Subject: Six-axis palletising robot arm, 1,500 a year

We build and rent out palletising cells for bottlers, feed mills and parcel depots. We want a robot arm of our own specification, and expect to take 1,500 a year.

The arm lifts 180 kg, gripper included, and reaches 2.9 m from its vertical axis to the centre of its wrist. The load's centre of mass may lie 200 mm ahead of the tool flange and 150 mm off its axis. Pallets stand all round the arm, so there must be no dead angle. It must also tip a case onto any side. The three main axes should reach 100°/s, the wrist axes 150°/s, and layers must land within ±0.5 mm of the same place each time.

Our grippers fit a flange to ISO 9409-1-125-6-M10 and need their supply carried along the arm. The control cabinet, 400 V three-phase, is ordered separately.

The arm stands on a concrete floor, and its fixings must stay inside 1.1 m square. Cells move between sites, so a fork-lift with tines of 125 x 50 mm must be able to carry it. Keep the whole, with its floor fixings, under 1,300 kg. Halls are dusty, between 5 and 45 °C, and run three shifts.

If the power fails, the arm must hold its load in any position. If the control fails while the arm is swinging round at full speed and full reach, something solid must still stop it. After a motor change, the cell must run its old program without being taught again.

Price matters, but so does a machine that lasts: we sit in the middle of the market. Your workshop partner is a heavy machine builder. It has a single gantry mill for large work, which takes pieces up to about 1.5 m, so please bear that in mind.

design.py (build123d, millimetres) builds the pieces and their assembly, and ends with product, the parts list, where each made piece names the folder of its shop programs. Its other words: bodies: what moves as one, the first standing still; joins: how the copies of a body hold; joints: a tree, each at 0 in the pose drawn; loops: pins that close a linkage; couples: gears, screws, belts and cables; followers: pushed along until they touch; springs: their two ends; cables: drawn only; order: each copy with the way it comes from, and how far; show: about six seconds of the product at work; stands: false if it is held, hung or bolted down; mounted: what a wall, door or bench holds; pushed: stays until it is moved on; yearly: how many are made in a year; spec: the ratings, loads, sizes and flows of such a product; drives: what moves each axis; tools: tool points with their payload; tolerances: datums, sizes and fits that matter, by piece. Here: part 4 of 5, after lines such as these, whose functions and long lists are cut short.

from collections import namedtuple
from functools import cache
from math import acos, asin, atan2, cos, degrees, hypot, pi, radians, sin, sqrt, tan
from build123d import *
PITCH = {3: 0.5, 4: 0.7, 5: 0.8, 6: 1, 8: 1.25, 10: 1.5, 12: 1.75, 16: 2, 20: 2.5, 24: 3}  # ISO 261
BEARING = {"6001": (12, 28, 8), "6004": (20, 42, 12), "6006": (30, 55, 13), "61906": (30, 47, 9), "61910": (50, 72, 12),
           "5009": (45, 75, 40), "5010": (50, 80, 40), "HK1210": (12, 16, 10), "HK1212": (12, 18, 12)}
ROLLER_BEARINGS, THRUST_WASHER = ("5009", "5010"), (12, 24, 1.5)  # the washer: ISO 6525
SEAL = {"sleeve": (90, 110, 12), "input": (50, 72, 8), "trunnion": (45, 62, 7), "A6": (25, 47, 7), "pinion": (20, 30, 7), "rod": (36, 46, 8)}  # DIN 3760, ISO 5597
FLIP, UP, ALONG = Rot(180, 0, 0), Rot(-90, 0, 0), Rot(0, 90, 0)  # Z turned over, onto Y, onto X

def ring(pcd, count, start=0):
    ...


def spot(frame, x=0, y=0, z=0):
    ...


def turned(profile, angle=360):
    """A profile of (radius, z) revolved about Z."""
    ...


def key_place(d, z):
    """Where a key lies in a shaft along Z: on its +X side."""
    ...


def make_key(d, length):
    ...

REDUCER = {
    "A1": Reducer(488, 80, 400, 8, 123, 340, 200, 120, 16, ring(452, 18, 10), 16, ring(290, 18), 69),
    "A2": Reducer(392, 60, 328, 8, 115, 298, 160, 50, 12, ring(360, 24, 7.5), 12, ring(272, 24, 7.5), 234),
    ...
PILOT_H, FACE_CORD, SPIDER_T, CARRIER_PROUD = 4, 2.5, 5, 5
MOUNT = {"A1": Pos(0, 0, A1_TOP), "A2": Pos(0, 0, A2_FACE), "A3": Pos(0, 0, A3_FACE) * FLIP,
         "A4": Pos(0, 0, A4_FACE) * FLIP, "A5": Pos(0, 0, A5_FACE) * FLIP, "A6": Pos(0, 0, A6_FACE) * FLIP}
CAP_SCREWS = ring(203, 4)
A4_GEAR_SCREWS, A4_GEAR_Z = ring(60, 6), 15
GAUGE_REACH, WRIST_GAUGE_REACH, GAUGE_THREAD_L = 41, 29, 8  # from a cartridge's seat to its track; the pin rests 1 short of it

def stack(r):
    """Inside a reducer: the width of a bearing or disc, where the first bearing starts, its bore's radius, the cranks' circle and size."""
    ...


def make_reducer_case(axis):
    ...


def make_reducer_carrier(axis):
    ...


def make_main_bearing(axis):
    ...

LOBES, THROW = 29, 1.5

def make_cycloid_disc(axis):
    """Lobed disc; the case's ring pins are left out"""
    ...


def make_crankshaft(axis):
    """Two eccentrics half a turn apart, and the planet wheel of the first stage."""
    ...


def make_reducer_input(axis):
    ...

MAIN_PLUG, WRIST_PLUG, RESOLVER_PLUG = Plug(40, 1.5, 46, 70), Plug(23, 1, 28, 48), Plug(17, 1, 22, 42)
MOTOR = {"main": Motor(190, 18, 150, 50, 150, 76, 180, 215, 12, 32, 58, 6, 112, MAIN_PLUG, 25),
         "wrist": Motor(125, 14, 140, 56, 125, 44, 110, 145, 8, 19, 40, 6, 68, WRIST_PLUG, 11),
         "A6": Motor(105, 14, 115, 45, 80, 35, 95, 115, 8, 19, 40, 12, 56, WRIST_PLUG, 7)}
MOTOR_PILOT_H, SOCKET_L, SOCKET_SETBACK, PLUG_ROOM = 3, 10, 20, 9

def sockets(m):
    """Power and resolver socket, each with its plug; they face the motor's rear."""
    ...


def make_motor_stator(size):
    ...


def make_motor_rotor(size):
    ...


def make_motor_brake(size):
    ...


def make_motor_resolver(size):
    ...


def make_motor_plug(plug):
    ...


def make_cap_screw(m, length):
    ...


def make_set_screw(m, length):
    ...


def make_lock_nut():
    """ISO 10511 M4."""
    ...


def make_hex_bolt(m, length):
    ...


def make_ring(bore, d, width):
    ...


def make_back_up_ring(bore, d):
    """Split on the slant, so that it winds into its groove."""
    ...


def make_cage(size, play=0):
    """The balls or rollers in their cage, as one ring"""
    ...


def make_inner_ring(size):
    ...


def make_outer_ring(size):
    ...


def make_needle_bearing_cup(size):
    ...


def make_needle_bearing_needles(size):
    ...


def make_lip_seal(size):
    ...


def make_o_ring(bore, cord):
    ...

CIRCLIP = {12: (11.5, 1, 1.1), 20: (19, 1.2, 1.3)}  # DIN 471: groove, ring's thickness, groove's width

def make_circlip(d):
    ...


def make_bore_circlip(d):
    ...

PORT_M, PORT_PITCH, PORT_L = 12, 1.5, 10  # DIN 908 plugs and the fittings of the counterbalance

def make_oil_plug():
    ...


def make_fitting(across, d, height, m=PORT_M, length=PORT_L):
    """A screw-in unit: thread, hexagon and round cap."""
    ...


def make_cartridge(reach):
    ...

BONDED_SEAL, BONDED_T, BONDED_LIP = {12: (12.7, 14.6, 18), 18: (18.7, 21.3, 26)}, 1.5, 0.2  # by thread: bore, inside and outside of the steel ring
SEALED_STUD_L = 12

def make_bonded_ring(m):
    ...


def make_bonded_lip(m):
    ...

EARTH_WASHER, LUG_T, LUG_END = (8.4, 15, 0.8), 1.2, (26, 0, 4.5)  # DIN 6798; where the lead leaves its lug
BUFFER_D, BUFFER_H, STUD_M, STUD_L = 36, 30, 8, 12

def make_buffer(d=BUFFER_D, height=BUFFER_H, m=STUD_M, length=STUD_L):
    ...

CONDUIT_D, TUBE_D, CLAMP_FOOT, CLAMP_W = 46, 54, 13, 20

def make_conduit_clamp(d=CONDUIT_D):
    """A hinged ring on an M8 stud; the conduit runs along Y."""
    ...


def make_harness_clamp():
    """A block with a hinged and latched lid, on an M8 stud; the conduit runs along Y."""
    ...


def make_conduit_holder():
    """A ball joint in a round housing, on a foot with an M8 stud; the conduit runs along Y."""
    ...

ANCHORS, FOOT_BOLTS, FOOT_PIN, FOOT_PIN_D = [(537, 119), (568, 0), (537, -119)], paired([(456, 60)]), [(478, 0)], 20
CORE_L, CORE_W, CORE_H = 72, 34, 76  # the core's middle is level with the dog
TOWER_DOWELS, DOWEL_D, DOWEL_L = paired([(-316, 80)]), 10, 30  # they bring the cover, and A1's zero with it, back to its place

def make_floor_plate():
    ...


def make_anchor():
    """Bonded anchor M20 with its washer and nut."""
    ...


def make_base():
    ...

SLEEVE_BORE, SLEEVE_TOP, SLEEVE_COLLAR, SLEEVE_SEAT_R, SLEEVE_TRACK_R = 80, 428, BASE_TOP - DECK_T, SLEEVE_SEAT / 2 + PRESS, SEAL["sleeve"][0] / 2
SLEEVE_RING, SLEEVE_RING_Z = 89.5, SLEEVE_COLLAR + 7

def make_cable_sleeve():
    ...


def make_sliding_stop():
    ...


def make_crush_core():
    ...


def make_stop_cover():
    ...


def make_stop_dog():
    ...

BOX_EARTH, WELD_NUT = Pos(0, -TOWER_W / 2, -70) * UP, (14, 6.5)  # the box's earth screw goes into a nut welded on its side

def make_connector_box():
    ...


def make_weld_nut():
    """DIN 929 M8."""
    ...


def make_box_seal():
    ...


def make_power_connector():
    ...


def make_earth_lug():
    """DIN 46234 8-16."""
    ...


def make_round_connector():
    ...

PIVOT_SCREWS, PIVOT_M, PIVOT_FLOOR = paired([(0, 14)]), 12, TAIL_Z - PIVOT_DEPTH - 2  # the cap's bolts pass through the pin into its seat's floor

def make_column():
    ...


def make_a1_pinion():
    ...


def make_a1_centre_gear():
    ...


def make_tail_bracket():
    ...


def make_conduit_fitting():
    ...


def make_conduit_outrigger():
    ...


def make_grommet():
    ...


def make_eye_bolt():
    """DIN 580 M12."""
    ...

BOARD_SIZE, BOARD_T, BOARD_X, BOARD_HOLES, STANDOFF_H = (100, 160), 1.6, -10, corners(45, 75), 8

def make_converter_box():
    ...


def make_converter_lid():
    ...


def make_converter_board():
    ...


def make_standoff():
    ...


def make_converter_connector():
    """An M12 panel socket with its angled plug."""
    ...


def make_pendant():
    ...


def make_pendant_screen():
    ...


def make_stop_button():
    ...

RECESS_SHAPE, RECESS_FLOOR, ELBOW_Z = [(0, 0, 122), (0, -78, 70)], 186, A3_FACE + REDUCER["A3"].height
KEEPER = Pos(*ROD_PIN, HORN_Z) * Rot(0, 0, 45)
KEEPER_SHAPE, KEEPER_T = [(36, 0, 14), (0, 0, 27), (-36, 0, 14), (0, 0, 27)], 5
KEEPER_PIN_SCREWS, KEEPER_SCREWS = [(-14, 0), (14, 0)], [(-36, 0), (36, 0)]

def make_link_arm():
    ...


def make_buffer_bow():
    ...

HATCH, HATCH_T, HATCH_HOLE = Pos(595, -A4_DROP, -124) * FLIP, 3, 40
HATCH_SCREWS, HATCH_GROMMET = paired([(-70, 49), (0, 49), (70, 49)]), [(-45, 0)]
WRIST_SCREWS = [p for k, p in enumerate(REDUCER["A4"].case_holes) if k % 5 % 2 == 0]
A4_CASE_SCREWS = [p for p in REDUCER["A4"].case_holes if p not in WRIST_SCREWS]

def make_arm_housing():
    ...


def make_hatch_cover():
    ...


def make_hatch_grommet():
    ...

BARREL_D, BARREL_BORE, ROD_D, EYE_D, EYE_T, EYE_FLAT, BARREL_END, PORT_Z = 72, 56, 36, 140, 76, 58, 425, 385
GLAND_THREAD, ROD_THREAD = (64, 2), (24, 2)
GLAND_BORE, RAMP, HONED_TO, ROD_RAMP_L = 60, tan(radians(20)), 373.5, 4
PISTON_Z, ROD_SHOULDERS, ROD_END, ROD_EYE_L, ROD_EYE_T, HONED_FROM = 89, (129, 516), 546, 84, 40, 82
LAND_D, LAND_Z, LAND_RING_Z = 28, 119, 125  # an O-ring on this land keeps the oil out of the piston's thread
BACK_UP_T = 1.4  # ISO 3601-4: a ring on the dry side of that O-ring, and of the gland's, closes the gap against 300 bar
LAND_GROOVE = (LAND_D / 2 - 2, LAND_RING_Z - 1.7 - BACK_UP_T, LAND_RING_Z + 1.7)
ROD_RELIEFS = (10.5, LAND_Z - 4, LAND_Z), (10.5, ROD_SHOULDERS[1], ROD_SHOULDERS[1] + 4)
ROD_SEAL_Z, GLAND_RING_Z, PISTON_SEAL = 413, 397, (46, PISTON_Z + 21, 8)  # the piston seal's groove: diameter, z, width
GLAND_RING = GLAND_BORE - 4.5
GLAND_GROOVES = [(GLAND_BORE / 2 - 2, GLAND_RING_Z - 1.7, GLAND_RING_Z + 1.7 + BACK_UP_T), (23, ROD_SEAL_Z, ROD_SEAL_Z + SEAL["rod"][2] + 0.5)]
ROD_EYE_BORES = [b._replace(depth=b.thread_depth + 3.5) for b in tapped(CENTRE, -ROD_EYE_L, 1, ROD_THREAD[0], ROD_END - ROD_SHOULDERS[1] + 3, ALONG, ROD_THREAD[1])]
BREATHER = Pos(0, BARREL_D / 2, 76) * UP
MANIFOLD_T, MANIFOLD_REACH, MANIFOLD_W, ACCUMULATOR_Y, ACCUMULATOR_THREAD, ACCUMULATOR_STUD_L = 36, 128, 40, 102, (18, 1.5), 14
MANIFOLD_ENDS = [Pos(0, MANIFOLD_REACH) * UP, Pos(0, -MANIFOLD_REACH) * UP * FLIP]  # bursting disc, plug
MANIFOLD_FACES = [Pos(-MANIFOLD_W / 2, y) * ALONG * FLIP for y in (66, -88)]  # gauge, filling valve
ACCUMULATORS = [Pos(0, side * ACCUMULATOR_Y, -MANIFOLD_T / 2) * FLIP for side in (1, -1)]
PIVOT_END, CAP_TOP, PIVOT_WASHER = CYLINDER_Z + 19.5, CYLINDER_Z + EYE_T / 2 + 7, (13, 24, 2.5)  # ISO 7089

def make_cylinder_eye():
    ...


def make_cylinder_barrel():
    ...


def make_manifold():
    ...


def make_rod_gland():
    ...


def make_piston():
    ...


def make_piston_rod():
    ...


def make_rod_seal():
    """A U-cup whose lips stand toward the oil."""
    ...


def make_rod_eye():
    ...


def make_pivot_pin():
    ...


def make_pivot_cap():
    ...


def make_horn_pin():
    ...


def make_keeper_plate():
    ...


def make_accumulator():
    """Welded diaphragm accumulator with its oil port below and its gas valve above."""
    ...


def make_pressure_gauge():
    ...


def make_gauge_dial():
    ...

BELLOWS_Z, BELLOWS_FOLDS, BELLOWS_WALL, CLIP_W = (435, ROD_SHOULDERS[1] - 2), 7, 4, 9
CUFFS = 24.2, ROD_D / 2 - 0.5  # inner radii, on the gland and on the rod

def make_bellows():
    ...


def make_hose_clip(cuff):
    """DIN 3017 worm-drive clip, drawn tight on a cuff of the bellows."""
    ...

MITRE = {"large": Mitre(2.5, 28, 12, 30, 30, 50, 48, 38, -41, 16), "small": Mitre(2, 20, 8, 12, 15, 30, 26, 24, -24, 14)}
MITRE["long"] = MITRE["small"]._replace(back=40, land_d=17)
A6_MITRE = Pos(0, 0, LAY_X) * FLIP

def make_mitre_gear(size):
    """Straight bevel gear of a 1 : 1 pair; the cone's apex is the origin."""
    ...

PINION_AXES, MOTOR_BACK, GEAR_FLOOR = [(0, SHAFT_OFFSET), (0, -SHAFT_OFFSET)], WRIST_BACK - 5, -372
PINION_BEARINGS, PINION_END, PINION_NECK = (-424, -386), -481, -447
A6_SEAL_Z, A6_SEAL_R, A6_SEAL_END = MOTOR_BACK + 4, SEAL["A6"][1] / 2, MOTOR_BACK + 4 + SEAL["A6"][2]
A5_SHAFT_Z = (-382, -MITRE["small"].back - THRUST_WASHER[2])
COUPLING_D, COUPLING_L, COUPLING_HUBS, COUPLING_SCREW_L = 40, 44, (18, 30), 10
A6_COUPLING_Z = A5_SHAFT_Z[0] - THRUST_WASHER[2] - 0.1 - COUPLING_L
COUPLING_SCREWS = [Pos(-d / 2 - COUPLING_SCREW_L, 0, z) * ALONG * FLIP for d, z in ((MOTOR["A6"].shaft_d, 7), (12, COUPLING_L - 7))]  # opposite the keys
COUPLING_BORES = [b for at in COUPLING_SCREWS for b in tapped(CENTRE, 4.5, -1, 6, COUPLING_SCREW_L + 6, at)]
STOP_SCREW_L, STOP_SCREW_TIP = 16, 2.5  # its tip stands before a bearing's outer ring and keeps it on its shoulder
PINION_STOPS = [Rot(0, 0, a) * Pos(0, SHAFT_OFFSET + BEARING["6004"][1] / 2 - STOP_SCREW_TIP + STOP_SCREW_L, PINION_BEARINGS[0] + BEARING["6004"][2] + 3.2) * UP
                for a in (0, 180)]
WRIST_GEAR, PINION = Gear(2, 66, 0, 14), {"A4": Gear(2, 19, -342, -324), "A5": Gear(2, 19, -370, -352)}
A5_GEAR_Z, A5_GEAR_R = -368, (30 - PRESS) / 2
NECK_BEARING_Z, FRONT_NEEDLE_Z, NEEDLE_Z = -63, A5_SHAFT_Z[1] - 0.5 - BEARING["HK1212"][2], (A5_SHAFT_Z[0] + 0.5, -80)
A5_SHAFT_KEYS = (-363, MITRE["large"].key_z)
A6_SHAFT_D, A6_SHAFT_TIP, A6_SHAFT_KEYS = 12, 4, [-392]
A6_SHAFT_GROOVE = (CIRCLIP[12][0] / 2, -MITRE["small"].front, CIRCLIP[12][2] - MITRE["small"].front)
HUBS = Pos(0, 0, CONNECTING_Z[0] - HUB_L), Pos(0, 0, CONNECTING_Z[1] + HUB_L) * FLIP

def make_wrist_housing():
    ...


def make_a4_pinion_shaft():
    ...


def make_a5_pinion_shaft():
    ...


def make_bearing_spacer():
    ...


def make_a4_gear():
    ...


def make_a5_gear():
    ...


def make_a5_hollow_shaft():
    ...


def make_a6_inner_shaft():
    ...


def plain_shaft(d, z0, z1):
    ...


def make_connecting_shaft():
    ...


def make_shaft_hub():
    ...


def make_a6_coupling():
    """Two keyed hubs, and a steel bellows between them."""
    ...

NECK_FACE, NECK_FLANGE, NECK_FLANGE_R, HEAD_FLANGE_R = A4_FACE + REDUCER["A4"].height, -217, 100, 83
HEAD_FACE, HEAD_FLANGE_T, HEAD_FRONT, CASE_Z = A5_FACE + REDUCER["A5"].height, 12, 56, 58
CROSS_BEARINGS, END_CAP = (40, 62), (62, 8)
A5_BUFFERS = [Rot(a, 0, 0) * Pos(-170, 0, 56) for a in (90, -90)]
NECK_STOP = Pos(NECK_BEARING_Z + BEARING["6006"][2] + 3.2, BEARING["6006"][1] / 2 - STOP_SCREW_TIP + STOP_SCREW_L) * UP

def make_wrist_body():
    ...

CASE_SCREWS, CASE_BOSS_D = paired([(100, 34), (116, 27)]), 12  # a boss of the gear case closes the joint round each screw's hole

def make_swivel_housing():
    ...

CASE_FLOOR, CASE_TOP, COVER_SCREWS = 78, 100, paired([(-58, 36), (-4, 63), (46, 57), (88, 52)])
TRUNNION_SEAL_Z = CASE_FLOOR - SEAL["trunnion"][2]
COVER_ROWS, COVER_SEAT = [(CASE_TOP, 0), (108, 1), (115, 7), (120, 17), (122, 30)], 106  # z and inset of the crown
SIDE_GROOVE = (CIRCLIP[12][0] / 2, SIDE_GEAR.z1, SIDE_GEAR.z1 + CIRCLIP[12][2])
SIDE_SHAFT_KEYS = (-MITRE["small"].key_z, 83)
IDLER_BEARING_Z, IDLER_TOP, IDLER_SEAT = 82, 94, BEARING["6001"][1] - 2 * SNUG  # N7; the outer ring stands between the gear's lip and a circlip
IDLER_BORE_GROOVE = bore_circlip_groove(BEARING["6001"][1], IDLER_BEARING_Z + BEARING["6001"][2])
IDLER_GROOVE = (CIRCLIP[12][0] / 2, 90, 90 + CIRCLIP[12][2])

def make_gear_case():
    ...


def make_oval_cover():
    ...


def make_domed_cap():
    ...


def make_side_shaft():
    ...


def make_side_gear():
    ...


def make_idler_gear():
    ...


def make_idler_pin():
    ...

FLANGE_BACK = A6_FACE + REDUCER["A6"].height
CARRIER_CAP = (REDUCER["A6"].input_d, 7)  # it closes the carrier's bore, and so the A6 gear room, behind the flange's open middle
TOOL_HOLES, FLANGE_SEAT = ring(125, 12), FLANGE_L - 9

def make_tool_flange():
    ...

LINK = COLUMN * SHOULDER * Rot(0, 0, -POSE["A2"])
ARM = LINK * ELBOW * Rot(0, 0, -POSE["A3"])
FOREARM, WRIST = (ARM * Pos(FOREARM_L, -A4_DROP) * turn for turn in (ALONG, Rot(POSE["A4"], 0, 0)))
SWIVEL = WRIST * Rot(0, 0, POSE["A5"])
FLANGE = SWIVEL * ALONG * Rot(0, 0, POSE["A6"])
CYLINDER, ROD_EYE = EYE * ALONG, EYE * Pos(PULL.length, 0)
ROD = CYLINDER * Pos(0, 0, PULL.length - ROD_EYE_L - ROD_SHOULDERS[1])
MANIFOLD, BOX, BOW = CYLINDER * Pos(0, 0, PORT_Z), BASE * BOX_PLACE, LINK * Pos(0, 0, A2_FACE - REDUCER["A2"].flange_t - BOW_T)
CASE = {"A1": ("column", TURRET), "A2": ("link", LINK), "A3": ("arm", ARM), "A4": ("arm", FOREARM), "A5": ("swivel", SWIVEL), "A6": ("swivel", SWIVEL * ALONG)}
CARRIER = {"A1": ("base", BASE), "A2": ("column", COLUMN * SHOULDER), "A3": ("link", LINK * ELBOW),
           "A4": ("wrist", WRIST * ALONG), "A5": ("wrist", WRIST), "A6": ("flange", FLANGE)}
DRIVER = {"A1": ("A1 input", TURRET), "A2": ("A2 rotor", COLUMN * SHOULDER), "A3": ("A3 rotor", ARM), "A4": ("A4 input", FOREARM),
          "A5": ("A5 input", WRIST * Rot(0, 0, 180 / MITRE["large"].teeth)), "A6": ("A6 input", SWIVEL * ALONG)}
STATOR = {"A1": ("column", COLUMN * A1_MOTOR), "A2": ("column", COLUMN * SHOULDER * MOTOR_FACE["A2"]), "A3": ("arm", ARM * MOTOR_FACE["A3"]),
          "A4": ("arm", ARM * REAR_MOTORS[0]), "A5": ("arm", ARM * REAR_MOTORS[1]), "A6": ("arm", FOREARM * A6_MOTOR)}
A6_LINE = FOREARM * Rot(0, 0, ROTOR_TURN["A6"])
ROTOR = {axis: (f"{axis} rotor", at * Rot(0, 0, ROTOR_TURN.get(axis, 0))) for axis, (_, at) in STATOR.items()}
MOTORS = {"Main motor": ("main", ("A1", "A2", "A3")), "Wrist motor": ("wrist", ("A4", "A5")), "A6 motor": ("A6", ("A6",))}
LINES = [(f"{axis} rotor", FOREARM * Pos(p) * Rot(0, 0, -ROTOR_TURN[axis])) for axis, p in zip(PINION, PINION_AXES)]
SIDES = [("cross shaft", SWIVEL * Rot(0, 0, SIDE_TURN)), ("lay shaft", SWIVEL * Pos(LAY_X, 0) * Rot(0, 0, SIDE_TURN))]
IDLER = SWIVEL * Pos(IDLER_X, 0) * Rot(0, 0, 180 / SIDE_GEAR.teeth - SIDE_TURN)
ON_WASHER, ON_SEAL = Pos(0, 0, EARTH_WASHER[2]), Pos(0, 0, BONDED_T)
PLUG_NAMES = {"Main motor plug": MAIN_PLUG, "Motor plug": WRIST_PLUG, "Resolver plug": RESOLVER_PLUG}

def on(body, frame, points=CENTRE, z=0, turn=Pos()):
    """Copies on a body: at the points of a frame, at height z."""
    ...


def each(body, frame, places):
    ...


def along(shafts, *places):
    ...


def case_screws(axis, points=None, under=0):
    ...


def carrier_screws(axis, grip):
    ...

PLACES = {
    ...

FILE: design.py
    "Gland back-up ring": on("cylinder", CYLINDER, z=GLAND_GROOVES[0][2] - BACK_UP_T),
    "Rod seal": on("cylinder", CYLINDER, z=ROD_SEAL_Z + SEAL["rod"][2], turn=FLIP),
    "Accumulator": along(each("cylinder", MANIFOLD, ACCUMULATORS), ON_SEAL),
    "Pressure gauge": on("cylinder", MANIFOLD * MANIFOLD_FACES[0] * ON_SEAL),
    "Gauge dial": on("cylinder", MANIFOLD * MANIFOLD_FACES[0] * ON_SEAL),
    "Filling valve": on("cylinder", MANIFOLD * MANIFOLD_FACES[1] * ON_SEAL),
    "Bursting disc": on("cylinder", MANIFOLD * MANIFOLD_ENDS[0] * ON_SEAL),
    **dict.fromkeys(("Small bonded seal ring", "Small bonded seal lip"), each("cylinder", MANIFOLD, [*MANIFOLD_FACES, MANIFOLD_ENDS[0]])),
    **dict.fromkeys(("Large bonded seal ring", "Large bonded seal lip"), each("cylinder", MANIFOLD, ACCUMULATORS)),
    "Breather": on("cylinder", CYLINDER * BREATHER),
    "Bellows": on("cylinder", CYLINDER),
    "Gland hose clip": on("cylinder", CYLINDER, z=BELLOWS_Z[0] + 1),
    "Rod hose clip": on("rod", CYLINDER, z=BELLOWS_Z[1] - CLIP_W - 1),
    "Piston": on("rod", ROD),
    "Piston seal": on("rod", ROD, z=PISTON_SEAL[1]),
    "Piston rod": on("rod", ROD),
    "Piston O-ring": on("rod", ROD, z=LAND_RING_Z),
    "Piston back-up ring": on("rod", ROD, z=LAND_GROOVE[1]),
    "Rod eye": on("rod", ROD_EYE),
    "Rod bearing inner ring": on("link", ROD_EYE, z=-ROD_EYE_T / 2),
    "Rod bearing outer ring": on("rod", ROD_EYE, z=-ROD_EYE_T / 2),
    "Horn pin": on("link", LINK * KEEPER),
    "Keeper plate": on("link", LINK * KEEPER),
    "Keeper screw with thread lock": on("link", LINK * KEEPER, KEEPER_PIN_SCREWS + KEEPER_SCREWS, KEEPER_T),
    "A3 carrier screw": carrier_screws("A3", RECESS_FLOOR - ELBOW_Z),
    "A3 case screw": case_screws("A3"),
    "Arm housing": on("arm", ARM),
    "Hatch cover": on("arm", ARM * HATCH),
    "Hatch screw": on("arm", ARM * HATCH, HATCH_SCREWS, HATCH_T),
    "Hatch grommet": on("arm", ARM * HATCH, HATCH_GROMMET),
    "Connecting shaft": LINES,
    "Shaft hub": along(LINES, *HUBS),
    "Hub set screw with thread lock": each("A6 rotor", A6_LINE * Pos(0, 0, A6_COUPLING_Z), COUPLING_SCREWS),
    "Bearing stop screw with thread lock": each("arm", FOREARM, PINION_STOPS) + on("wrist", WRIST * NECK_STOP),
    "Wrist housing": on("arm", FOREARM),
    "Wrist screw": case_screws("A4", WRIST_SCREWS),
    "A4 case screw": case_screws("A4", A4_CASE_SCREWS),
    "A4 pinion shaft": LINES[:1],
    "A5 pinion shaft": LINES[1:],
    "Pinion bearing inner ring": along(LINES, *[Pos(0, 0, z) for z in PINION_BEARINGS]),
    "Pinion bearing outer ring": [("arm", at * Pos(0, 0, z)) for _, at in LINES for z in PINION_BEARINGS],
    "Bearing spacer": LINES,
    "Pinion circlip": along(LINES, Pos(0, 0, PINION_BEARINGS[0] - CIRCLIP[20][1])),
    "Pinion seal": on("arm", FOREARM, PINION_AXES, MOTOR_BACK + 1),
    "A6 seal": on("arm", FOREARM, z=A6_SEAL_Z),
    "A4 gear": on("A4 input", FOREARM * MOUNT["A4"], z=A4_GEAR_Z),
    "A4 gear screw": on("A4 input", FOREARM * MOUNT["A4"], A4_GEAR_SCREWS, A4_GEAR_Z + WRIST_GEAR.z1),
    "A5 gear": on("A5 shaft", FOREARM, z=A5_GEAR_Z),
    "A5 hollow shaft": on("A5 shaft", FOREARM),
    "Hollow shaft key": each("A5 shaft", FOREARM, [key_place(MITRE["large"].bore, z) for z in A5_SHAFT_KEYS]),
    "Rear bearing inner ring": on("A5 shaft", FOREARM, z=GEAR_FLOOR - BEARING["61906"][2]),
    "Rear bearing outer ring": on("arm", FOREARM, z=GEAR_FLOOR - BEARING["61906"][2]),
    "Neck bearing inner ring": on("A5 shaft", FOREARM, z=NECK_BEARING_Z),
    "Neck bearing outer ring": on("wrist", FOREARM, z=NECK_BEARING_Z),
    "Large mitre gear": on("A5 shaft", FOREARM) + [DRIVER["A5"]],
    "A6 inner shaft": on("A6 rotor", A6_LINE),
    "A6 coupling": on("A6 rotor", A6_LINE, z=A6_COUPLING_Z),
    "Thrust washer": each("A6 rotor", A6_LINE, [Pos(0, 0, A5_SHAFT_Z[1]), Pos(0, 0, A5_SHAFT_Z[0]) * FLIP]),
    "Needle bearing needles": each("needle cage", FOREARM, [Pos(0, 0, z) for z in NEEDLE_Z]),
    "Needle bearing cup": each("A5 shaft", FOREARM, [Pos(0, 0, z) for z in NEEDLE_Z]),
    "Front needle bearing needles": on("needle cage", FOREARM, z=FRONT_NEEDLE_Z),
    "Front needle bearing cup": on("A5 shaft", FOREARM, z=FRONT_NEEDLE_Z),
    "Small mitre gear": on("A6 rotor", A6_LINE) + along([DRIVER["A6"]], A6_MITRE),
    "Long mitre gear": along(SIDES, FLIP),
    "Small key": each("A6 rotor", A6_LINE, [key_place(A6_SHAFT_D, z) for z in A6_SHAFT_KEYS]) + along(SIDES, *[key_place(A6_SHAFT_D, z) for z in SIDE_SHAFT_KEYS]),
    "Wrist body": on("wrist", WRIST),
    "A4 carrier screw": carrier_screws("A4", NECK_FLANGE - NECK_FACE),
    "A5 carrier screw": carrier_screws("A5", HEAD_FLANGE_T),
    "End cap": on("wrist", WRIST * ALONG, z=44),
    "A5 buffer": each("wrist", WRIST, A5_BUFFERS),
    "Side shaft": SIDES,
    "Side gear": SIDES,
    "Side bearing inner ring": along(SIDES, *[Pos(0, 0, z) for z in CROSS_BEARINGS]) + on("swivel", IDLER, z=IDLER_BEARING_Z),
    "Side bearing outer ring": [(body, at * Pos(0, 0, z)) for body, (_, at) in zip(("wrist", "swivel"), SIDES) for z in CROSS_BEARINGS] + on("idler", IDLER, z=IDLER_BEARING_Z),
    "Idler gear": on("idler", IDLER),
    "Idler circlip": on("idler", IDLER, z=IDLER_BORE_GROOVE[1]),
    "Idler pin": on("swivel", IDLER),
    "Side circlip": (on("swivel", IDLER, z=IDLER_GROOVE[1]) + along(SIDES, Pos(0, 0, SIDE_GROOVE[1]))
                     + on("A6 rotor", A6_LINE, z=A6_SHAFT_GROOVE[1], turn=Rot(0, 0, 90))),
    "Trunnion bearing inner ring": on("wrist", WRIST, z=CASE_Z),
    "Trunnion bearing outer ring": on("swivel", WRIST, z=CASE_Z),
    "Trunnion seal": on("swivel", SWIVEL, z=TRUNNION_SEAL_Z),
    "Swivel housing": on("swivel", SWIVEL),
    "A5 case screw": on("swivel", SWIVEL * MOUNT["A5"], REDUCER["A5"].case_holes),
    "Domed cap": on("swivel", SWIVEL * MOUNT["A5"]),
    "Domed cap screw": on("swivel", SWIVEL * MOUNT["A5"], CAP_SCREWS, 16),
    "Gear case": on("swivel", SWIVEL),
    "Gear case screw": on("swivel", SWIVEL, CASE_SCREWS, CASE_FLOOR),
    "Oval cover": on("swivel", SWIVEL),
    "Oval cover screw": on("swivel", SWIVEL, COVER_SCREWS, COVER_SEAT),
    "A6 case screw": case_screws("A6"),
    "Carrier end cap": on("flange", FLANGE, z=FLANGE_BACK + PILOT_H - CARRIER_CAP[1]),
    "Tool flange": on("flange", FLANGE),
    "Tool flange screw": carrier_screws("A6", FLANGE_SEAT - FLANGE_BACK),
}
for name, kind in PLUG_NAMES.items():
    PLACES[name] = [c for size, axes in MOTORS.values() for axis in axes for at, plug in sockets(MOTOR[size]).values() if plug == kind for c in along([STATOR[axis]], at)]
for axis, unit in REDUCER.items():
    width, first, _, circle, _ = stack(unit)
    PLACES[f"{axis} reducer case"] = along([CASE[axis]], MOUNT[axis])
    PLACES[f"{axis} reducer carrier"] = along([CARRIER[axis]], MOUNT[axis])
    PLACES[f"{axis} reducer input"] = along([DRIVER[axis]], MOUNT[axis])
    PLACES[f"{axis} main bearing"] = along([CASE[axis]], *[MOUNT[axis] * Pos(0, 0, first + k * width) for k in (0, 3)])
    PLACES[f"{axis} cycloid disc"] = along([CARRIER[axis]], *[MOUNT[axis] * Pos(side * THROW, 0, first + k * width + 0.5) for k, side in ((1, 1), (2, -1))])
    PLACES[f"{axis} crankshaft"] = along([CARRIER[axis]], *[MOUNT[axis] * Pos(p) for p in ring(circle, 3)])
BEARINGS = {"Pivot": "5010", "Pinion": "6004", "Rear": "61906", "Neck": "6006", "Side": "6001", "Trunnion": "61910", "Rod": "5009"}
for name in BEARINGS:
    PLACES[f"{name} bearing cage"] = list(PLACES[f"{name} bearing outer ring"])
PLACES["Pinion bearing cage"][-1] = "A5 pinion cage", PLACES["Pinion bearing cage"][-1][1]
for axis in MOTORS["Main motor"][1]:
    PLACES[f"{axis} O-ring"] = along([CASE[axis]], MOUNT[axis] * Pos(0, 0, -1))
for name, (size, axes) in MOTORS.items():
    for section in ("stator", "brake", "resolver"):
        PLACES[f"{name} {section}"] = [STATOR[axis] for axis in axes]
    PLACES[f"{name} rotor"] = [ROTOR[axis] for axis in axes]
    PLACES[f"{name} screw"] = [c for axis in axes for c in on(*STATOR[axis], ring(MOTOR[size].pcd, 4, 45), MOTOR[size].flange_t)]

# ISO 4762 cap screws, grade 12.9: thread and length
SCREWS = {
    "Stop cover screw": (10, 30), "Connector box screw": (6, 12), "Connector screw": (4, 12), "A1 carrier screw": (16, 50), "A1 case screw": (16, 100),
    "Stop dog screw": (16, 120), "Centre gear screw": (6, 30), "Bracket screw with thread lock": (8, 16), "Converter box screw": (5, 12), "Board screw": (3, 6),
    "Converter lid screw": (4, 10), "A2 carrier screw": (12, 50), "A2 case screw": (12, 80), "Buffer bow screw": (12, 100), "Keeper screw with thread lock": (8, 16),
    "A3 carrier screw": (10, 45), "A3 case screw": (10, 45), "Wrist screw": (8, 180), "A4 case screw": (8, 50), "A4 gear screw": (5, 20),
    "A4 carrier screw": (8, 35), "A5 carrier screw": (8, 25), "A5 case screw": (8, 35), "Domed cap screw": (5, 25), "Gear case screw": (6, 30),
    "Oval cover screw": (5, 16), "A6 case screw": (6, 30), "Tool flange screw": (8, 20), "Main motor screw": (12, 35), "Wrist motor screw": (8, 35),
    "A6 motor screw": (8, 30), "Earth screw with thread lock": (8, 12), "Hatch screw": (5, 12), "Blanking screw": (10, 16), "Pivot cap bolt": (PIVOT_M, 180),
}


def placed(name, piece=None):
    piece = piece or make_cap_screw(*SCREWS[name])
    return [at * piece for _, at in PLACES[name]]


if __name__ == "__main__":
    assembly = Compound(children=[
        *placed("Floor plate", make_floor_plate()),  # Floor plate
        *placed("Anchor", make_anchor()),  # Anchor
        *placed("Locating pin", turned(plain_shaft(FOOT_PIN_D, 0, 60))),  # Locating pin
        *placed("Base", make_base()),  # Base
        *placed("Foot washer", make_ring(25, 44, 4)),  # Foot washer
        *placed("Foot bolt", make_hex_bolt(24, 55)),  # Foot bolt
        *placed("Cable sleeve", make_cable_sleeve()),  # Cable sleeve
        *placed("Sleeve O-ring", make_o_ring(SLEEVE_RING, FACE_CORD)),  # Sleeve O-ring
        *placed("Sliding stop", make_sliding_stop()),  # Sliding stop
        *placed("Crush core", make_crush_core()),  # Crush core
        *placed("Stop cover", make_stop_cover()),  # Stop cover
        *placed("Stop cover dowel", turned(plain_shaft(DOWEL_D, 0, DOWEL_L))),  # Stop cover dowel
        *placed("Stop cover screw"),  # Stop cover screw
        *placed("Connector box", make_connector_box()),  # Connector box
        *placed("Box seal", make_box_seal()),  # Box seal
        *placed("Connector box screw"),  # Connector box screw
        *placed("Power connector", make_power_connector()),  # Power connector
        *placed("Round connector", make_round_connector()),  # Round connector
        *placed("Connector screw"),  # Connector screw
        *placed("Connector nut", make_lock_nut()),  # Connector nut
        *placed("Weld nut", make_weld_nut()),  # Weld nut

        *placed("Earth washer", make_ring(*EARTH_WASHER)),  # Earth washer
        *placed("Earth lug", make_earth_lug()),  # Earth lug
        *placed("Earth screw with thread lock"),  # Earth screw with thread lock
        *placed("Tube bushing", make_ring(TUBE_D, SLEEVE_BORE + 2.5, 25)),  # Tube bushing
        *placed("Tube clamp", make_conduit_clamp(TUBE_D)),  # Tube clamp
        *placed("A1 carrier screw"),  # A1 carrier screw
        *placed("A1 case screw"),  # A1 case screw
        *placed("Stop dog", make_stop_dog()),  # Stop dog
        *placed("Stop dog screw"),  # Stop dog screw
        *placed("A1 centre gear", make_a1_centre_gear()),  # A1 centre gear
        *placed("Centre gear screw"),  # Centre gear screw
        *placed("A1 pinion", make_a1_pinion()),  # A1 pinion
        *placed("Pinion set screw", make_set_screw(6, 10)),  # Pinion set screw
        *placed("Column", make_column()),  # Column
        *placed("Grommet", make_grommet()),  # Grommet
        *placed("Blanking screw"),  # Blanking screw
        *placed("Sleeve seal", make_lip_seal("sleeve")),  # Sleeve seal
        *placed("Input seal", make_lip_seal("input")),  # Input seal
        *placed("Tail bracket", make_tail_bracket()),  # Tail bracket
        *placed("Conduit fitting", make_conduit_fitting()),  # Conduit fitting
        *placed("Conduit outrigger", make_conduit_outrigger()),  # Conduit outrigger
        *placed("Bracket screw with thread lock"),  # Bracket screw with thread lock
        *placed("Harness clamp", make_harness_clamp()),  # Harness clamp
        *placed("Conduit clamp", make_conduit_clamp()),  # Conduit clamp
        *placed("Conduit holder", make_conduit_holder()),  # Conduit holder
        *placed("Eye bolt", make_eye_bolt()),  # Eye bolt
        *placed("Zeroing cartridge", make_cartridge(GAUGE_REACH)),  # Zeroing cartridge
        *placed("Wrist zeroing cartridge", make_cartridge(WRIST_GAUGE_REACH)),  # Wrist zeroing cartridge
        *placed("Converter box", make_converter_box()),  # Converter box
        *placed("Converter box screw"),  # Converter box screw
        *placed("Standoff", make_standoff()),  # Standoff
        *placed("Converter board", make_converter_board()),  # Converter board
        *placed("Board screw"),  # Board screw
        *placed("Resolver connector", make_converter_connector()),  # Resolver connector
        *placed("Data connector", make_converter_connector()),  # Data connector
        *placed("Converter lid", make_converter_lid()),  # Converter lid
        *placed("Converter lid screw"),  # Converter lid screw
        *placed("Pendant", make_pendant()),  # Pendant
        *placed("Pendant screen", make_pendant_screen()),  # Pendant screen
        *placed("Stop button", make_stop_button()),  # Stop button
        *placed("A2 carrier screw"),  # A2 carrier screw
        *placed("A2 case screw"),  # A2 case screw
        *placed("Buffer bow", make_buffer_bow()),  # Buffer bow
        *placed("Buffer bow screw"),  # Buffer bow screw
        *placed("Buffer", make_buffer()),  # Buffer
        *placed("Link arm", make_link_arm()),  # Link arm
        *placed("Oil plug", make_oil_plug()),  # Oil plug
        *placed("Pivot pin", make_pivot_pin()),  # Pivot pin
        *placed("Pivot bearing inner ring", make_inner_ring(BEARINGS["Pivot"])),  # Pivot bearing inner ring
        *placed("Pivot bearing outer ring", make_outer_ring(BEARINGS["Pivot"])),  # Pivot bearing outer ring
        *placed("Pivot cap", make_pivot_cap()),  # Pivot cap
        *placed("Pivot cap washer", make_ring(*PIVOT_WASHER)),  # Pivot cap washer
        *placed("Pivot cap bolt"),  # Pivot cap bolt
        *placed("Pivot circlip", make_bore_circlip(80)),  # Pivot circlip
        *placed("Cylinder eye", make_cylinder_eye()),  # Cylinder eye
        *placed("Cylinder barrel", make_cylinder_barrel()),  # Cylinder barrel
        *placed("Manifold", make_manifold()),  # Manifold
        *placed("Rod gland", make_rod_gland()),  # Rod gland
        *placed("Gland O-ring", make_o_ring(GLAND_RING, FACE_CORD)),  # Gland O-ring
        *placed("Gland back-up ring", make_back_up_ring(2 * GLAND_GROOVES[0][0], GLAND_BORE)),  # Gland back-up ring
        *placed("Rod seal", make_rod_seal()),  # Rod seal
        *placed("Accumulator", make_accumulator()),  # Accumulator
        *placed("Pressure gauge", make_pressure_gauge()),  # Pressure gauge
        *placed("Gauge dial", make_gauge_dial()),  # Gauge dial
        *placed("Filling valve", make_fitting(22, 21, 24, length=SEALED_STUD_L)),  # Filling valve
        *placed("Bursting disc", make_fitting(22, 18, 14, length=SEALED_STUD_L)),  # Bursting disc
        *placed("Small bonded seal ring", make_bonded_ring(PORT_M)),  # Small bonded seal ring
        *placed("Small bonded seal lip", make_bonded_lip(PORT_M)),  # Small bonded seal lip
        *placed("Large bonded seal ring", make_bonded_ring(ACCUMULATOR_THREAD[0])),  # Large bonded seal ring
        *placed("Large bonded seal lip", make_bonded_lip(ACCUMULATOR_THREAD[0])),  # Large bonded seal lip
        *placed("Breather", make_fitting(17, 16, 18, STUD_M, 6)),  # Breather
        *placed("Bellows", make_bellows()),  # Bellows
        *placed("Gland hose clip", make_hose_clip(CUFFS[0])),  # Gland hose clip
        *placed("Rod hose clip", make_hose_clip(CUFFS[1])),  # Rod hose clip
        *placed("Piston", make_piston()),  # Piston
        *placed("Piston seal", make_ring(0.97 * PISTON_SEAL[0], BARREL_BORE + 1.6, PISTON_SEAL[2] - 1.5)),  # Piston seal
        *placed("Piston rod", make_piston_rod()),  # Piston rod
        *placed("Piston O-ring", make_o_ring(23.5, FACE_CORD)),  # Piston O-ring
        *placed("Piston back-up ring", make_back_up_ring(2 * LAND_GROOVE[0], LAND_D)),  # Piston back-up ring
        *placed("Rod eye", make_rod_eye()),  # Rod eye
        *placed("Rod bearing inner ring", make_inner_ring(BEARINGS["Rod"])),  # Rod bearing inner ring
        *placed("Rod bearing outer ring", make_outer_ring(BEARINGS["Rod"])),  # Rod bearing outer ring
        *placed("Horn pin", make_horn_pin()),  # Horn pin
        *placed("Keeper plate", make_keeper_plate()),  # Keeper plate
        *placed("Keeper screw with thread lock"),  # Keeper screw with thread lock
        *placed("A3 carrier screw"),  # A3 carrier screw
        *placed("A3 case screw"),  # A3 case screw
        *placed("Arm housing", make_arm_housing()),  # Arm housing
        *placed("Hatch cover", make_hatch_cover()),  # Hatch cover
        *placed("Hatch screw"),  # Hatch screw
        *placed("Hatch grommet", make_hatch_grommet()),  # Hatch grommet
        *placed("Connecting shaft", make_connecting_shaft()),  # Connecting shaft
        *placed("Shaft hub", make_shaft_hub()),  # Shaft hub
        *placed("Hub set screw with thread lock", make_set_screw(6, COUPLING_SCREW_L)),  # Hub set screw with thread lock
        *placed("Bearing stop screw with thread lock", make_set_screw(6, STOP_SCREW_L)),  # Bearing stop screw with thread lock
        *placed("Wrist housing", make_wrist_housing()),  # Wrist housing
        *placed("Wrist screw"),  # Wrist screw
        *placed("A4 case screw"),  # A4 case screw
        *placed("A4 pinion shaft", make_a4_pinion_shaft()),  # A4 pinion shaft
        *placed("A5 pinion shaft", make_a5_pinion_shaft()),  # A5 pinion shaft
        *placed("Pinion bearing inner ring", make_inner_ring(BEARINGS["Pinion"])),  # Pinion bearing inner ring
        *placed("Pinion bearing outer ring", make_outer_ring(BEARINGS["Pinion"])),  # Pinion bearing outer ring
        *placed("Bearing spacer", make_bearing_spacer()),  # Bearing spacer
        *placed("Pinion circlip", make_circlip(20)),  # Pinion circlip
        *placed("Pinion seal", make_lip_seal("pinion")),  # Pinion seal
        *placed("A6 seal", make_lip_seal("A6")),  # A6 seal
        *placed("A4 gear", make_a4_gear()),  # A4 gear
        *placed("A4 gear screw"),  # A4 gear screw
        *placed("A5 gear", make_a5_gear()),  # A5 gear
        *placed("A5 hollow shaft", make_a5_hollow_shaft()),  # A5 hollow shaft
        *placed("Hollow shaft key", make_key(MITRE["large"].bore, MITRE["large"].key_l)),  # Hollow shaft key
        *placed("Rear bearing inner ring", make_inner_ring(BEARINGS["Rear"])),  # Rear bearing inner ring
        *placed("Rear bearing outer ring", make_outer_ring(BEARINGS["Rear"])),  # Rear bearing outer ring
        *placed("Neck bearing inner ring", make_inner_ring(BEARINGS["Neck"])),  # Neck bearing inner ring
        *placed("Neck bearing outer ring", make_outer_ring(BEARINGS["Neck"])),  # Neck bearing outer ring
        *placed("Large mitre gear", make_mitre_gear("large")),  # Large mitre gear
        *placed("A6 inner shaft", make_a6_inner_shaft()),  # A6 inner shaft
        *placed("A6 coupling", make_a6_coupling()),  # A6 coupling
        *placed("Thrust washer", make_ring(THRUST_WASHER[0] + 0.1, *THRUST_WASHER[1:])),  # Thrust washer
        *placed("Needle bearing needles", make_needle_bearing_needles("HK1210")),  # Needle bearing needles
        *placed("Needle bearing cup", make_needle_bearing_cup("HK1210")),  # Needle bearing cup
        *placed("Front needle bearing needles", make_needle_bearing_needles("HK1212")),  # Front needle bearing needles
        *placed("Front needle bearing cup", make_needle_bearing_cup("HK1212")),  # Front needle bearing cup
        *placed("Small mitre gear", make_mitre_gear("small")),  # Small mitre gear
        *placed("Long mitre gear", make_mitre_gear("long")),  # Long mitre gear
        *placed("Small key", make_key(A6_SHAFT_D, MITRE["small"].key_l)),  # Small key
        *placed("Wrist body", make_wrist_body()),  # Wrist body
        *placed("A4 carrier screw"),  # A4 carrier screw
        *placed("A5 carrier screw"),  # A5 carrier screw
        *placed("End cap", turned(plain_shaft(END_CAP[0], 0, END_CAP[1]))),  # End cap
        *placed("A5 buffer", make_buffer(16, 5, 5, 6)),  # A5 buffer
        *placed("Side shaft", make_side_shaft()),  # Side shaft
        *placed("Side gear", make_side_gear()),  # Side gear
        *placed("Side bearing inner ring", make_inner_ring(BEARINGS["Side"])),  # Side bearing inner ring
        *placed("Side bearing outer ring", make_outer_ring(BEARINGS["Side"])),  # Side bearing outer ring
        *placed("Idler gear", make_idler_gear()),  # Idler gear
        *placed("Idler circlip", make_bore_circlip(28)),  # Idler circlip
        *placed("Idler pin", make_idler_pin()),  # Idler pin
        *placed("Side circlip", make_circlip(12)),  # Side circlip
        *placed("Trunnion bearing inner ring", make_inner_ring(BEARINGS["Trunnion"])),  # Trunnion bearing inner ring
        *placed("Trunnion bearing outer ring", make_outer_ring(BEARINGS["Trunnion"])),  # Trunnion bearing outer ring
        *placed("Trunnion seal", make_lip_seal("trunnion")),  # Trunnion seal
        *placed("Swivel housing", make_swivel_housing()),  # Swivel housing
        *placed("A5 case screw"),  # A5 case screw
        *placed("Domed cap", make_domed_cap()),  # Domed cap
        *placed("Domed cap screw"),  # Domed cap screw
        *placed("Gear case", make_gear_case()),  # Gear case
        *placed("Gear case screw"),  # Gear case screw
        *placed("Oval cover", make_oval_cover()),  # Oval cover
        *placed("Oval cover screw"),  # Oval cover screw
        *placed("A6 case screw"),  # A6 case screw
        *placed("Carrier end cap", turned(plain_shaft(CARRIER_CAP[0] + 0.2, 0, CARRIER_CAP[1]))),  # Carrier end cap
        *placed("Tool flange", make_tool_flange()),  # Tool flange
        *placed("Tool flange screw"),  # Tool flange screw
        *placed("Main motor plug", make_motor_plug(MAIN_PLUG)),  # Main motor plug
        *placed("Motor plug", make_motor_plug(WRIST_PLUG)),  # Motor plug
        *placed("Resolver plug", make_motor_plug(RESOLVER_PLUG)),  # Resolver plug
        *placed("A1 reducer case", make_reducer_case("A1")),  # A1 reducer case
        *placed("A1 reducer carrier", make_reducer_carrier("A1")),  # A1 reducer carrier
        *placed("A1 reducer input", make_reducer_input("A1")),  # A1 reducer input
        *placed("A1 main bearing", make_main_bearing("A1")),  # A1 main bearing
        *placed("A1 cycloid disc", make_cycloid_disc("A1")),  # A1 cycloid disc
        *placed("A1 crankshaft", make_crankshaft("A1")),  # A1 crankshaft
        *placed("A2 reducer case", make_reducer_case("A2")),  # A2 reducer case
        *placed("A2 reducer carrier", make_reducer_carrier("A2")),  # A2 reducer carrier
        *placed("A2 reducer input", make_reducer_input("A2")),  # A2 reducer input
        *placed("A2 main bearing", make_main_bearing("A2")),  # A2 main bearing
        *placed("A2 cycloid disc", make_cycloid_disc("A2")),  # A2 cycloid disc
        *placed("A2 crankshaft", make_crankshaft("A2")),  # A2 crankshaft
        *placed("A3 reducer case", make_reducer_case("A3")),  # A3 reducer case
        *placed("A3 reducer carrier", make_reducer_carrier("A3")),  # A3 reducer carrier
        *placed("A3 reducer input", make_reducer_input("A3")),  # A3 reducer input
        *placed("A3 main bearing", make_main_bearing("A3")),  # A3 main bearing
        *placed("A3 cycloid disc", make_cycloid_disc("A3")),  # A3 cycloid disc
        *placed("A3 crankshaft", make_crankshaft("A3")),  # A3 crankshaft
        *placed("A4 reducer case", make_reducer_case("A4")),  # A4 reducer case
        *placed("A4 reducer carrier", make_reducer_carrier("A4")),  # A4 reducer carrier
        *placed("A4 reducer input", make_reducer_input("A4")),  # A4 reducer input
        *placed("A4 main bearing", make_main_bearing("A4")),  # A4 main bearing
        *placed("A4 cycloid disc", make_cycloid_disc("A4")),  # A4 cycloid disc
        *placed("A4 crankshaft", make_crankshaft("A4")),  # A4 crankshaft
        *placed("A5 reducer case", make_reducer_case("A5")),  # A5 reducer case
        *placed("A5 reducer carrier", make_reducer_carrier("A5")),  # A5 reducer carrier
        *placed("A5 reducer input", make_reducer_input("A5")),  # A5 reducer input
        *placed("A5 main bearing", make_main_bearing("A5")),  # A5 main bearing
        *placed("A5 cycloid disc", make_cycloid_disc("A5")),  # A5 cycloid disc
        *placed("A5 crankshaft", make_crankshaft("A5")),  # A5 crankshaft
        *placed("A6 reducer case", make_reducer_case("A6")),  # A6 reducer case
        *placed("A6 reducer carrier", make_reducer_carrier("A6")),  # A6 reducer carrier
        *placed("A6 reducer input", make_reducer_input("A6")),  # A6 reducer input
        *placed("A6 main bearing", make_main_bearing("A6")),  # A6 main bearing
        *placed("A6 cycloid disc", make_cycloid_disc("A6")),  # A6 cycloid disc
        *placed("A6 crankshaft", make_crankshaft("A6")),  # A6 crankshaft
        *placed("Pivot bearing cage", make_cage(BEARINGS["Pivot"])),  # Pivot bearing cage
        *placed("Pinion bearing cage", make_cage(BEARINGS["Pinion"])),  # Pinion bearing cage
        *placed("Rear bearing cage", make_cage(BEARINGS["Rear"])),  # Rear bearing cage
        *placed("Neck bearing cage", make_cage(BEARINGS["Neck"])),  # Neck bearing cage
        *placed("Side bearing cage", make_cage(BEARINGS["Side"])),  # Side bearing cage
        *placed("Trunnion bearing cage", make_cage(BEARINGS["Trunnion"])),  # Trunnion bearing cage
        *placed("Rod bearing cage", make_cage(BEARINGS["Rod"])),  # Rod bearing cage
        *placed("A1 O-ring", make_o_ring(REDUCER["A1"].body_d + 3.5, FACE_CORD)),  # A1 O-ring
        *placed("A2 O-ring", make_o_ring(REDUCER["A2"].body_d + 3.5, FACE_CORD)),  # A2 O-ring
        *placed("A3 O-ring", make_o_ring(REDUCER["A3"].body_d + 3.5, FACE_CORD)),  # A3 O-ring
        *placed("Main motor stator", make_motor_stator("main")),  # Main motor stator
        *placed("Main motor brake", make_motor_brake("main")),  # Main motor brake
        *placed("Main motor resolver", make_motor_resolver("main")),  # Main motor resolver
        *placed("Main motor rotor", make_motor_rotor("main")),  # Main motor rotor
        *placed("Main motor screw"),  # Main motor screw
        *placed("Wrist motor stator", make_motor_stator("wrist")),  # Wrist motor stator
        *placed("Wrist motor brake", make_motor_brake("wrist")),  # Wrist motor brake
        *placed("Wrist motor resolver", make_motor_resolver("wrist")),  # Wrist motor resolver
        *placed("Wrist motor rotor", make_motor_rotor("wrist")),  # Wrist motor rotor
        *placed("Wrist motor screw"),  # Wrist motor screw
        *placed("A6 motor stator", make_motor_stator("A6")),  # A6 motor stator
        *placed("A6 motor brake", make_motor_brake("A6")),  # A6 motor brake
        *placed("A6 motor resolver", make_motor_resolver("A6")),  # A6 motor resolver
        *placed("A6 motor rotor", make_motor_rotor("A6")),  # A6 motor rotor
        *placed("A6 motor screw"),  # A6 motor screw
    ])


# ---------------------------------------------------------------- Pieces
def copies(*names):
    """Copy names: "Pin" gives all copies, "Pin-2" that one, "Pin-1:4" the first four."""
    found = []
    for name in names:
        piece, _, numbers = (name, "", f"1:{len(PLACES[name])}") if name in PLACES else name.rpartition("-")
        first, _, last = numbers.partition(":")
        found += [f"{piece}-{k}" for k in range(int(first), int(last or first) + 1)]
    return found


def female(bores):
    return [{"male": False, "d": b.thread, "pitch": b.pitch, "from": b.at, "to": [a + b.thread_depth * v for a, v in zip(b.at, b.along)]} for b in bores if b.thread]


def thread(d, pitch, z0, z1, male=True, frame=Pos()):
    return [{"male": male, "d": d, "pitch": pitch, "from": spot(frame, z=z0), "to": spot(frame, z=z1)}]


def bought(name, material, finish, grams, threads=None, **more):
    return {"bought": name, "material": material, "finish": finish, "grams": round(grams, 1), **({"threads": threads} if threads else {}), **more}


ORANGE, BLACK, GREY, STEEL, DARK = "#f2690d paint", "#262626 paint", "#c4c4c8 paint", "bright steel", "blackened steel"
IRON, ALLOY, PLATE, WELDABLE = "ductile iron", "aluminium A356", "mild steel S235", "structural steel S355"
TOUGH, GEAR_STEEL = "alloy steel 42CrMo4", "case-hardening steel 16MnCr5"
MADE = {
    "Floor plate": (PLATE, GREY), "Base": (IRON, BLACK), "Cable sleeve": (WELDABLE, DARK), "Sliding stop": (TOUGH, DARK),
    "Stop cover": (PLATE, BLACK), "Connector box": ("steel DC01", BLACK), "Stop dog": ("wear steel 450 HB", ORANGE), "A1 centre gear": (GEAR_STEEL, STEEL),
    "A1 pinion": (GEAR_STEEL, STEEL), "Column": (IRON, ORANGE), "Tail bracket": (PLATE, BLACK), "Conduit outrigger": (PLATE, BLACK),
    "Converter box": ("aluminium 6061-T6", BLACK), "Converter lid": ("aluminium 5052-H32", BLACK), "Converter board": ("FR4", "green plastic"),
    "Buffer bow": (WELDABLE, ORANGE), "Link arm": (IRON, ORANGE), "Pivot pin": (TOUGH, STEEL), "Pivot cap": ("steel C45", DARK),
    "Cylinder eye": (WELDABLE, BLACK), "Cylinder barrel": (WELDABLE, BLACK), "Manifold": (WELDABLE, BLACK), "Rod gland": (IRON, DARK),
    "Piston": (IRON, STEEL), "Piston rod": ("hardened shaft steel", "chrome"), "Rod eye": ("steel C45", DARK), "Horn pin": (TOUGH, STEEL), "Keeper plate": (PLATE, BLACK),
    "Arm housing": (ALLOY, ORANGE), "Connecting shaft": (WELDABLE, STEEL), "Shaft hub": (GEAR_STEEL, STEEL),
    "Wrist housing": (ALLOY, ORANGE), "A4 pinion shaft": (GEAR_STEEL, STEEL),
    "A5 pinion shaft": (GEAR_STEEL, STEEL), "Bearing spacer": ("steel C45", STEEL), "A4 gear": (GEAR_STEEL, STEEL), "A5 gear": (GEAR_STEEL, STEEL),
    "A5 hollow shaft": (TOUGH, STEEL), "A6 inner shaft": ("hardened shaft steel", STEEL), "Wrist body": (IRON, ORANGE), "Side shaft": (TOUGH, STEEL),
    "Side gear": (GEAR_STEEL, STEEL), "Idler gear": (GEAR_STEEL, STEEL), "Idler pin": (TOUGH, STEEL), "Swivel housing": (IRON, ORANGE),
    "Domed cap": (ALLOY, ORANGE), "Gear case": (ALLOY, ORANGE), "Oval cover": (ALLOY, ORANGE), "Tool flange": (TOUGH, DARK),
    "Hatch cover": ("aluminium 5052-H32", ORANGE),
}
TURNED_THREADS = {
    "Cylinder barrel": thread(*GLAND_THREAD, 410, BARREL_END, False), "Rod gland": thread(*GLAND_THREAD, 408, 421),
    "Piston": thread(*ROD_THREAD, PISTON_Z, LAND_Z, False), "Rod eye": female(ROD_EYE_BORES),
    "Piston rod": thread(*ROD_THREAD, PISTON_Z, ROD_RELIEFS[0][1]) + thread(*ROD_THREAD, ROD_RELIEFS[1][2], ROD_END),
}
BEARING_PARTS = {"inner ring": 0.3, "cage": 0.25, "outer ring": 0.45}  # shares of the mass
STUD, PORT_STUD, SEALED_STUD = thread(STUD_M, PITCH[STUD_M], 0, -STUD_L), *(thread(PORT_M, PORT_PITCH, 0, -length) for length in (PORT_L, SEALED_STUD_L))
GAUGE_STUD = thread(8, PITCH[8], 0, -GAUGE_THREAD_L)
PENDANT_UNIT, GAUGE_UNIT = "teach pendant 24 V with two-channel emergency stop", "back-entry pressure gauge 60, 0 to 400 bar, M12x1.5"
pieces = {name: {"folder": name.lower().replace(" ", "_"), "material": material, "finish": finish} for name, (material, finish) in MADE.items()}
for name, threads in TURNED_THREADS.items():
    pieces[name]["threads"] = threads
pieces |= {name: {"bought": f"ISO4762 M{m}x{length}"} for name, (m, length) in SCREWS.items()}
for name in ("A1 case", "Stop dog", "A2 case", "Buffer bow", "A3 carrier", "A3 case", "Wrist", "A4 case", "A4 carrier", "A5 carrier", "A5 case", "A6 case", "Oval cover", "Domed cap"):
    pieces[f"{name} screw"]["finish"] = ORANGE  # painted with the robot
pieces["Pivot cap bolt"]["finish"] = "zinc steel"
pieces |= {
    "Foot bolt": {"bought": "ISO4017 M24x55", "finish": DARK}, "Foot washer": {"bought": "ISO7089 M24"}, "Locating pin": {"bought": "ISO2338 20x60"},
    "Pivot cap washer": {"bought": f"ISO7089 M{PIVOT_M}"}, "Stop cover dowel": {"bought": f"ISO2338 {DOWEL_D}x{DOWEL_L}"}, "Pinion set screw": {"bought": "ISO4026 M6x10"},
    "Grommet": bought("push-in rubber grommet for a 25 hole, bore 20", "rubber NBR", "black rubber", 5),
    "Anchor": bought("bonded concrete anchor M20 with nut and washer", "steel", "zinc steel", 220),
    "Power connector": bought("heavy-duty connector 24 B, keyed, 690 V 70 A, socket with hood", "aluminium", "#8d8d88 paint", 900),
    "Round connector": bought("circular connector M23, keyed, 17 poles, flange socket with plug", "brass", "zinc steel", 220),
    "Main motor plug": bought("circular power plug M40, keyed, 630 V 75 A", "brass", "zinc steel", 300, thread(*MAIN_PLUG[:2], 0, SOCKET_L, False)),
    "Motor plug": bought("circular power plug M23, keyed, 630 V 30 A", "brass", "zinc steel", 90, thread(*WRIST_PLUG[:2], 0, SOCKET_L, False)),
    "Resolver plug": bought("circular signal plug M17, keyed, 12 poles, 60 V 3 A", "brass", "zinc steel", 50, thread(*RESOLVER_PLUG[:2], 0, SOCKET_L, False)),
    "Conduit fitting": bought("snap-in bulkhead fitting for corrugated conduit 46", "PA6", "black plastic", 45),
    "Conduit clamp": bought("hinged conduit clamp 46 with stud M8", "PA6", "#4a4a4a plastic", 40, STUD),
    "Harness clamp": bought("conduit clamp block 46 with latched lid and stud M8", "PA6", "#4a4a4a plastic", 80, STUD),
    "Conduit holder": bought("ball-joint conduit holder 46 with foot and stud M8", "PA6", "black plastic", 190, STUD),
    "Eye bolt": bought("eye bolt DIN580 M12, 340 kg", "steel", "zinc steel", 180, thread(12, PITCH[12], 0, -20)),
    "Zeroing cartridge": bought("gauge cartridge M8 with sprung pin 40 and cap", "steel", "zinc steel", 28, GAUGE_STUD),
    "Wrist zeroing cartridge": bought("gauge cartridge M8 with sprung pin 28 and cap", "steel", ORANGE, 25, GAUGE_STUD),
    "Crush core": bought(f"crush core of stainless steel honeycomb, 65 MPa, cut to {CORE_W} x {CORE_H} x {CORE_L}", "stainless steel", STEEL, 210),
    "Box seal": bought("self-adhesive EPDM foam strip 15 x 8", "foam", "black rubber", 5),
    "Hatch grommet": bought("split rubber grommet for a 40 hole in 3 mm sheet, bore 18", "rubber NBR", "black rubber", 13),
    "Standoff": bought("hexagon standoff M3 x 8, male and female", "brass", "brass", 1.5, thread(3, PITCH[3], 0, -3.5) + thread(3, PITCH[3], STANDOFF_H, 2, False)),
    "Resolver connector": bought("circular connector M12, A-coded, 8 poles, panel socket with angled plug", "brass", "black plastic", 30, thread(PORT_M, PORT_PITCH, 0, -6)),
    "Data connector": bought("circular connector M12, B-coded, 5 poles, panel socket with angled plug", "brass", "black plastic", 30, thread(PORT_M, PORT_PITCH, 0, -6)),
    "Pendant": bought(PENDANT_UNIT, "PC-ABS", "#63676d plastic", 950, prop=True),
    "Pendant screen": bought(PENDANT_UNIT, "PC", "#30343f plastic", 130, prop=True),
    "Stop button": bought(PENDANT_UNIT, "PC", "#d8283c plastic", 20, prop=True),
    "Buffer": bought("polyurethane stop buffer 36 x 30, stud M8", "TPU", "#e9e2d0 plastic", 45, STUD),
    "A5 buffer": bought("polyurethane stop buffer 16 x 5, stud M5", "TPU", ORANGE, 3, thread(5, PITCH[5], 0, -6)),
    "Oil plug": bought("screw plug DIN908 M12x1.5 with seal", "steel", ORANGE, 12, PORT_STUD),
    "Accumulator": bought("diaphragm accumulator 0.8 l, 350 bar, nitrogen at 135 bar", "steel", "#141414 paint", 4500, thread(*ACCUMULATOR_THREAD, 0, -ACCUMULATOR_STUD_L)),
    "Pressure gauge": bought(GAUGE_UNIT, "stainless steel", STEEL, 190, SEALED_STUD),
    "Gauge dial": bought(GAUGE_UNIT, "aluminium", "white paint", 10),
    "Filling valve": bought("hydraulic filling coupling M12x1.5 with cap, 400 bar", "steel", "#e3c81e plastic", 70, SEALED_STUD),
    "Bursting disc": bought("bursting disc plug M12x1.5, 350 bar", "stainless steel", DARK, 45, SEALED_STUD),
    "Breather": bought("breather plug M8", "brass", "#e3c81e plastic", 15, thread(STUD_M, PITCH[STUD_M], 0, -6)),
    "Bellows": bought("rod bellows 36 / 50, 70 to 330 long", "rubber CR", "black rubber", 110),
    "Gland O-ring": {"bought": f"ORING {GLAND_RING}x{FACE_CORD}"}, "Sleeve O-ring": {"bought": f"ORING {SLEEVE_RING}x{FACE_CORD}"},
    "Gland back-up ring": bought("split back-up ring ISO 3601-4, angle cut, 56 x 60 x 1.4, ptfe, 400 bar", "PTFE", "white plastic", 1.1, flexible=True),
    "Piston back-up ring": bought("split back-up ring ISO 3601-4, angle cut, 24 x 28 x 1.4, ptfe, 400 bar", "PTFE", "white plastic", 0.5, flexible=True),
    "Rod seal": bought("hydraulic rod seal 36 x 46 x 8, polyurethane u-cup, 400 bar", "TPU", "blue plastic", 5),
    "Piston seal": bought("hydraulic piston seal 56 x 46 x 7.5, polyurethane, 400 bar", "TPU", "blue plastic", 7),
    "Gland hose clip": bought("worm-drive hose clip DIN 3017, 40 to 60, 9 wide", "stainless steel", STEEL, 18),
    "Rod hose clip": bought("worm-drive hose clip DIN 3017, 32 to 50, 9 wide", "stainless steel", STEEL, 16),
    "Thrust washer": bought("composite thrust washer ISO 6525 {} x {} x {}".format(*THRUST_WASHER), "bronze", "bronze", 3.8),
    "End cap": bought("rubber-covered end cap 62 x 8, nbr", "rubber NBR", ORANGE, 30),
    "Carrier end cap": bought("rubber-covered end cap {} x {}, nbr".format(*CARRIER_CAP), "rubber NBR", "black rubber", 5),
    "Hub set screw with thread lock": {"bought": f"ISO4026 M6x{COUPLING_SCREW_L}"}, "Bearing stop screw with thread lock": {"bought": f"ISO4026 M6x{STOP_SCREW_L}"},
    "Connector nut": {"bought": "ISO10511 M4"}, "Piston O-ring": {"bought": f"ORING 23.5x{FACE_CORD}"},
    "Weld nut": bought("hexagon weld nut DIN 929 M8", "steel", BLACK, 6, thread(8, PITCH[8], 0, WELD_NUT[1], False)),
    "Earth lug": bought("ring cable lug DIN 46234 8-16 for the protective earth", "copper", "zinc steel", 6),
    "Earth washer": bought("serrated lock washer DIN 6798 A 8.4", "spring steel", "zinc steel", 0.8),
    "Tube bushing": bought("rubber bushing 80 x 25 for corrugated conduit 54", "rubber NBR", "black rubber", 90),
    "Tube clamp": bought("hinged conduit clamp 54 with stud M8", "PA6", "#4a4a4a plastic", 46, STUD),
    "A6 coupling": bought("keyed metal bellows coupling 19 / 12 x 40 x 44, 18 N m, tapped M6", "steel", STEEL, 250, female(COUPLING_BORES)),
    "Hollow shaft key": bought("parallel key DIN6885 A 8 x 7 x 16, steel C45", "steel C45", STEEL, 6.3),
    "Small key": bought("parallel key DIN6885 A 4 x 4 x 14, steel C45", "steel C45", STEEL, 1.6),
    "Pinion circlip": bought("shaft circlip DIN 471 20 x 1.2, groove 19 x 1.3", "spring steel", DARK, 1.3, flexible=True),
    "Side circlip": bought("shaft circlip DIN 471 12 x 1, groove 11.5 x 1.1", "spring steel", DARK, 0.5, flexible=True),
    "Idler circlip": bought("bore circlip DIN 472 28 x 1.2, groove 29.4 x 1.3", "spring steel", DARK, 1.8, flexible=True),
    "Pivot circlip": bought("bore circlip DIN 472 80 x 2.5, groove 83.5 x 2.65", "spring steel", DARK, 24.4, flexible=True),
    "Large mitre gear": bought("mitre bevel gear, module 2.5, 28 teeth, hardened, bore 30", GEAR_STEEL, STEEL, 280),
    "Small mitre gear": bought("mitre bevel gear, module 2, 20 teeth, hardened, bore 12 with flat", GEAR_STEEL, STEEL, 75),
    "Long mitre gear": bought("mitre bevel gear with long hub, module 2, 20 teeth, hardened, bore 12", GEAR_STEEL, STEEL, 105),
    "Needle bearing needles": bought("needle roller bearing 12 x 16 x 10 with drawn cup", "bearing steel 100Cr6", STEEL, 2.1),
    "Needle bearing cup": bought("needle roller bearing 12 x 16 x 10 with drawn cup", "bearing steel 100Cr6", STEEL, 2.5),
    "Front needle bearing needles": bought("needle roller bearing 12 x 18 x 12 with drawn cup", "bearing steel 100Cr6", STEEL, 4.5),
    "Front needle bearing cup": bought("needle roller bearing 12 x 18 x 12 with drawn cup", "bearing steel 100Cr6", STEEL, 5.5),
}
for name, size, grams in (("Sleeve", "sleeve", 70), ("Input", "input", 35), ("Pinion", "pinion", 6), ("Trunnion", "trunnion", 20), ("A6", "A6", 16)):
    pieces[f"{name} seal"] = bought("rotary shaft seal {} x {} x {}, type A, fkm".format(*SEAL[size]), "rubber FKM", "black rubber", grams)
for (name, size), grams in zip(BEARINGS.items(), (760, 69, 50, 120, 22, 140, 700)):
    unit_name = "{} bearing {}, {} x {} x {}".format("sealed double-row cylindrical roller" if size in ROLLER_BEARINGS else "sealed deep groove ball", size, *BEARING[size])
    unit_name += ", clearance C3" if name == "Side" else ""
    for part_name, share in BEARING_PARTS.items():
        pieces[f"{name} bearing {part_name}"] = bought(unit_name, "bearing steel 100Cr6", STEEL, grams * share)
for name, m, grams in (("Small", PORT_M, 1), ("Large", ACCUMULATOR_THREAD[0], 2)):
    unit_name = f"bonded seal M{m}, {BONDED_SEAL[m][0]} x {BONDED_SEAL[m][2]} x {BONDED_T}, nitrile, 400 bar"
    pieces[f"{name} bonded seal ring"] = bought(unit_name, "steel", "zinc steel", grams)
    pieces[f"{name} bonded seal lip"] = bought(unit_name, "rubber NBR", "black rubber", grams / 10)
REDUCER_PARTS = ("reducer case", "reducer carrier", "reducer input", "main bearing", "cycloid disc", "crankshaft")
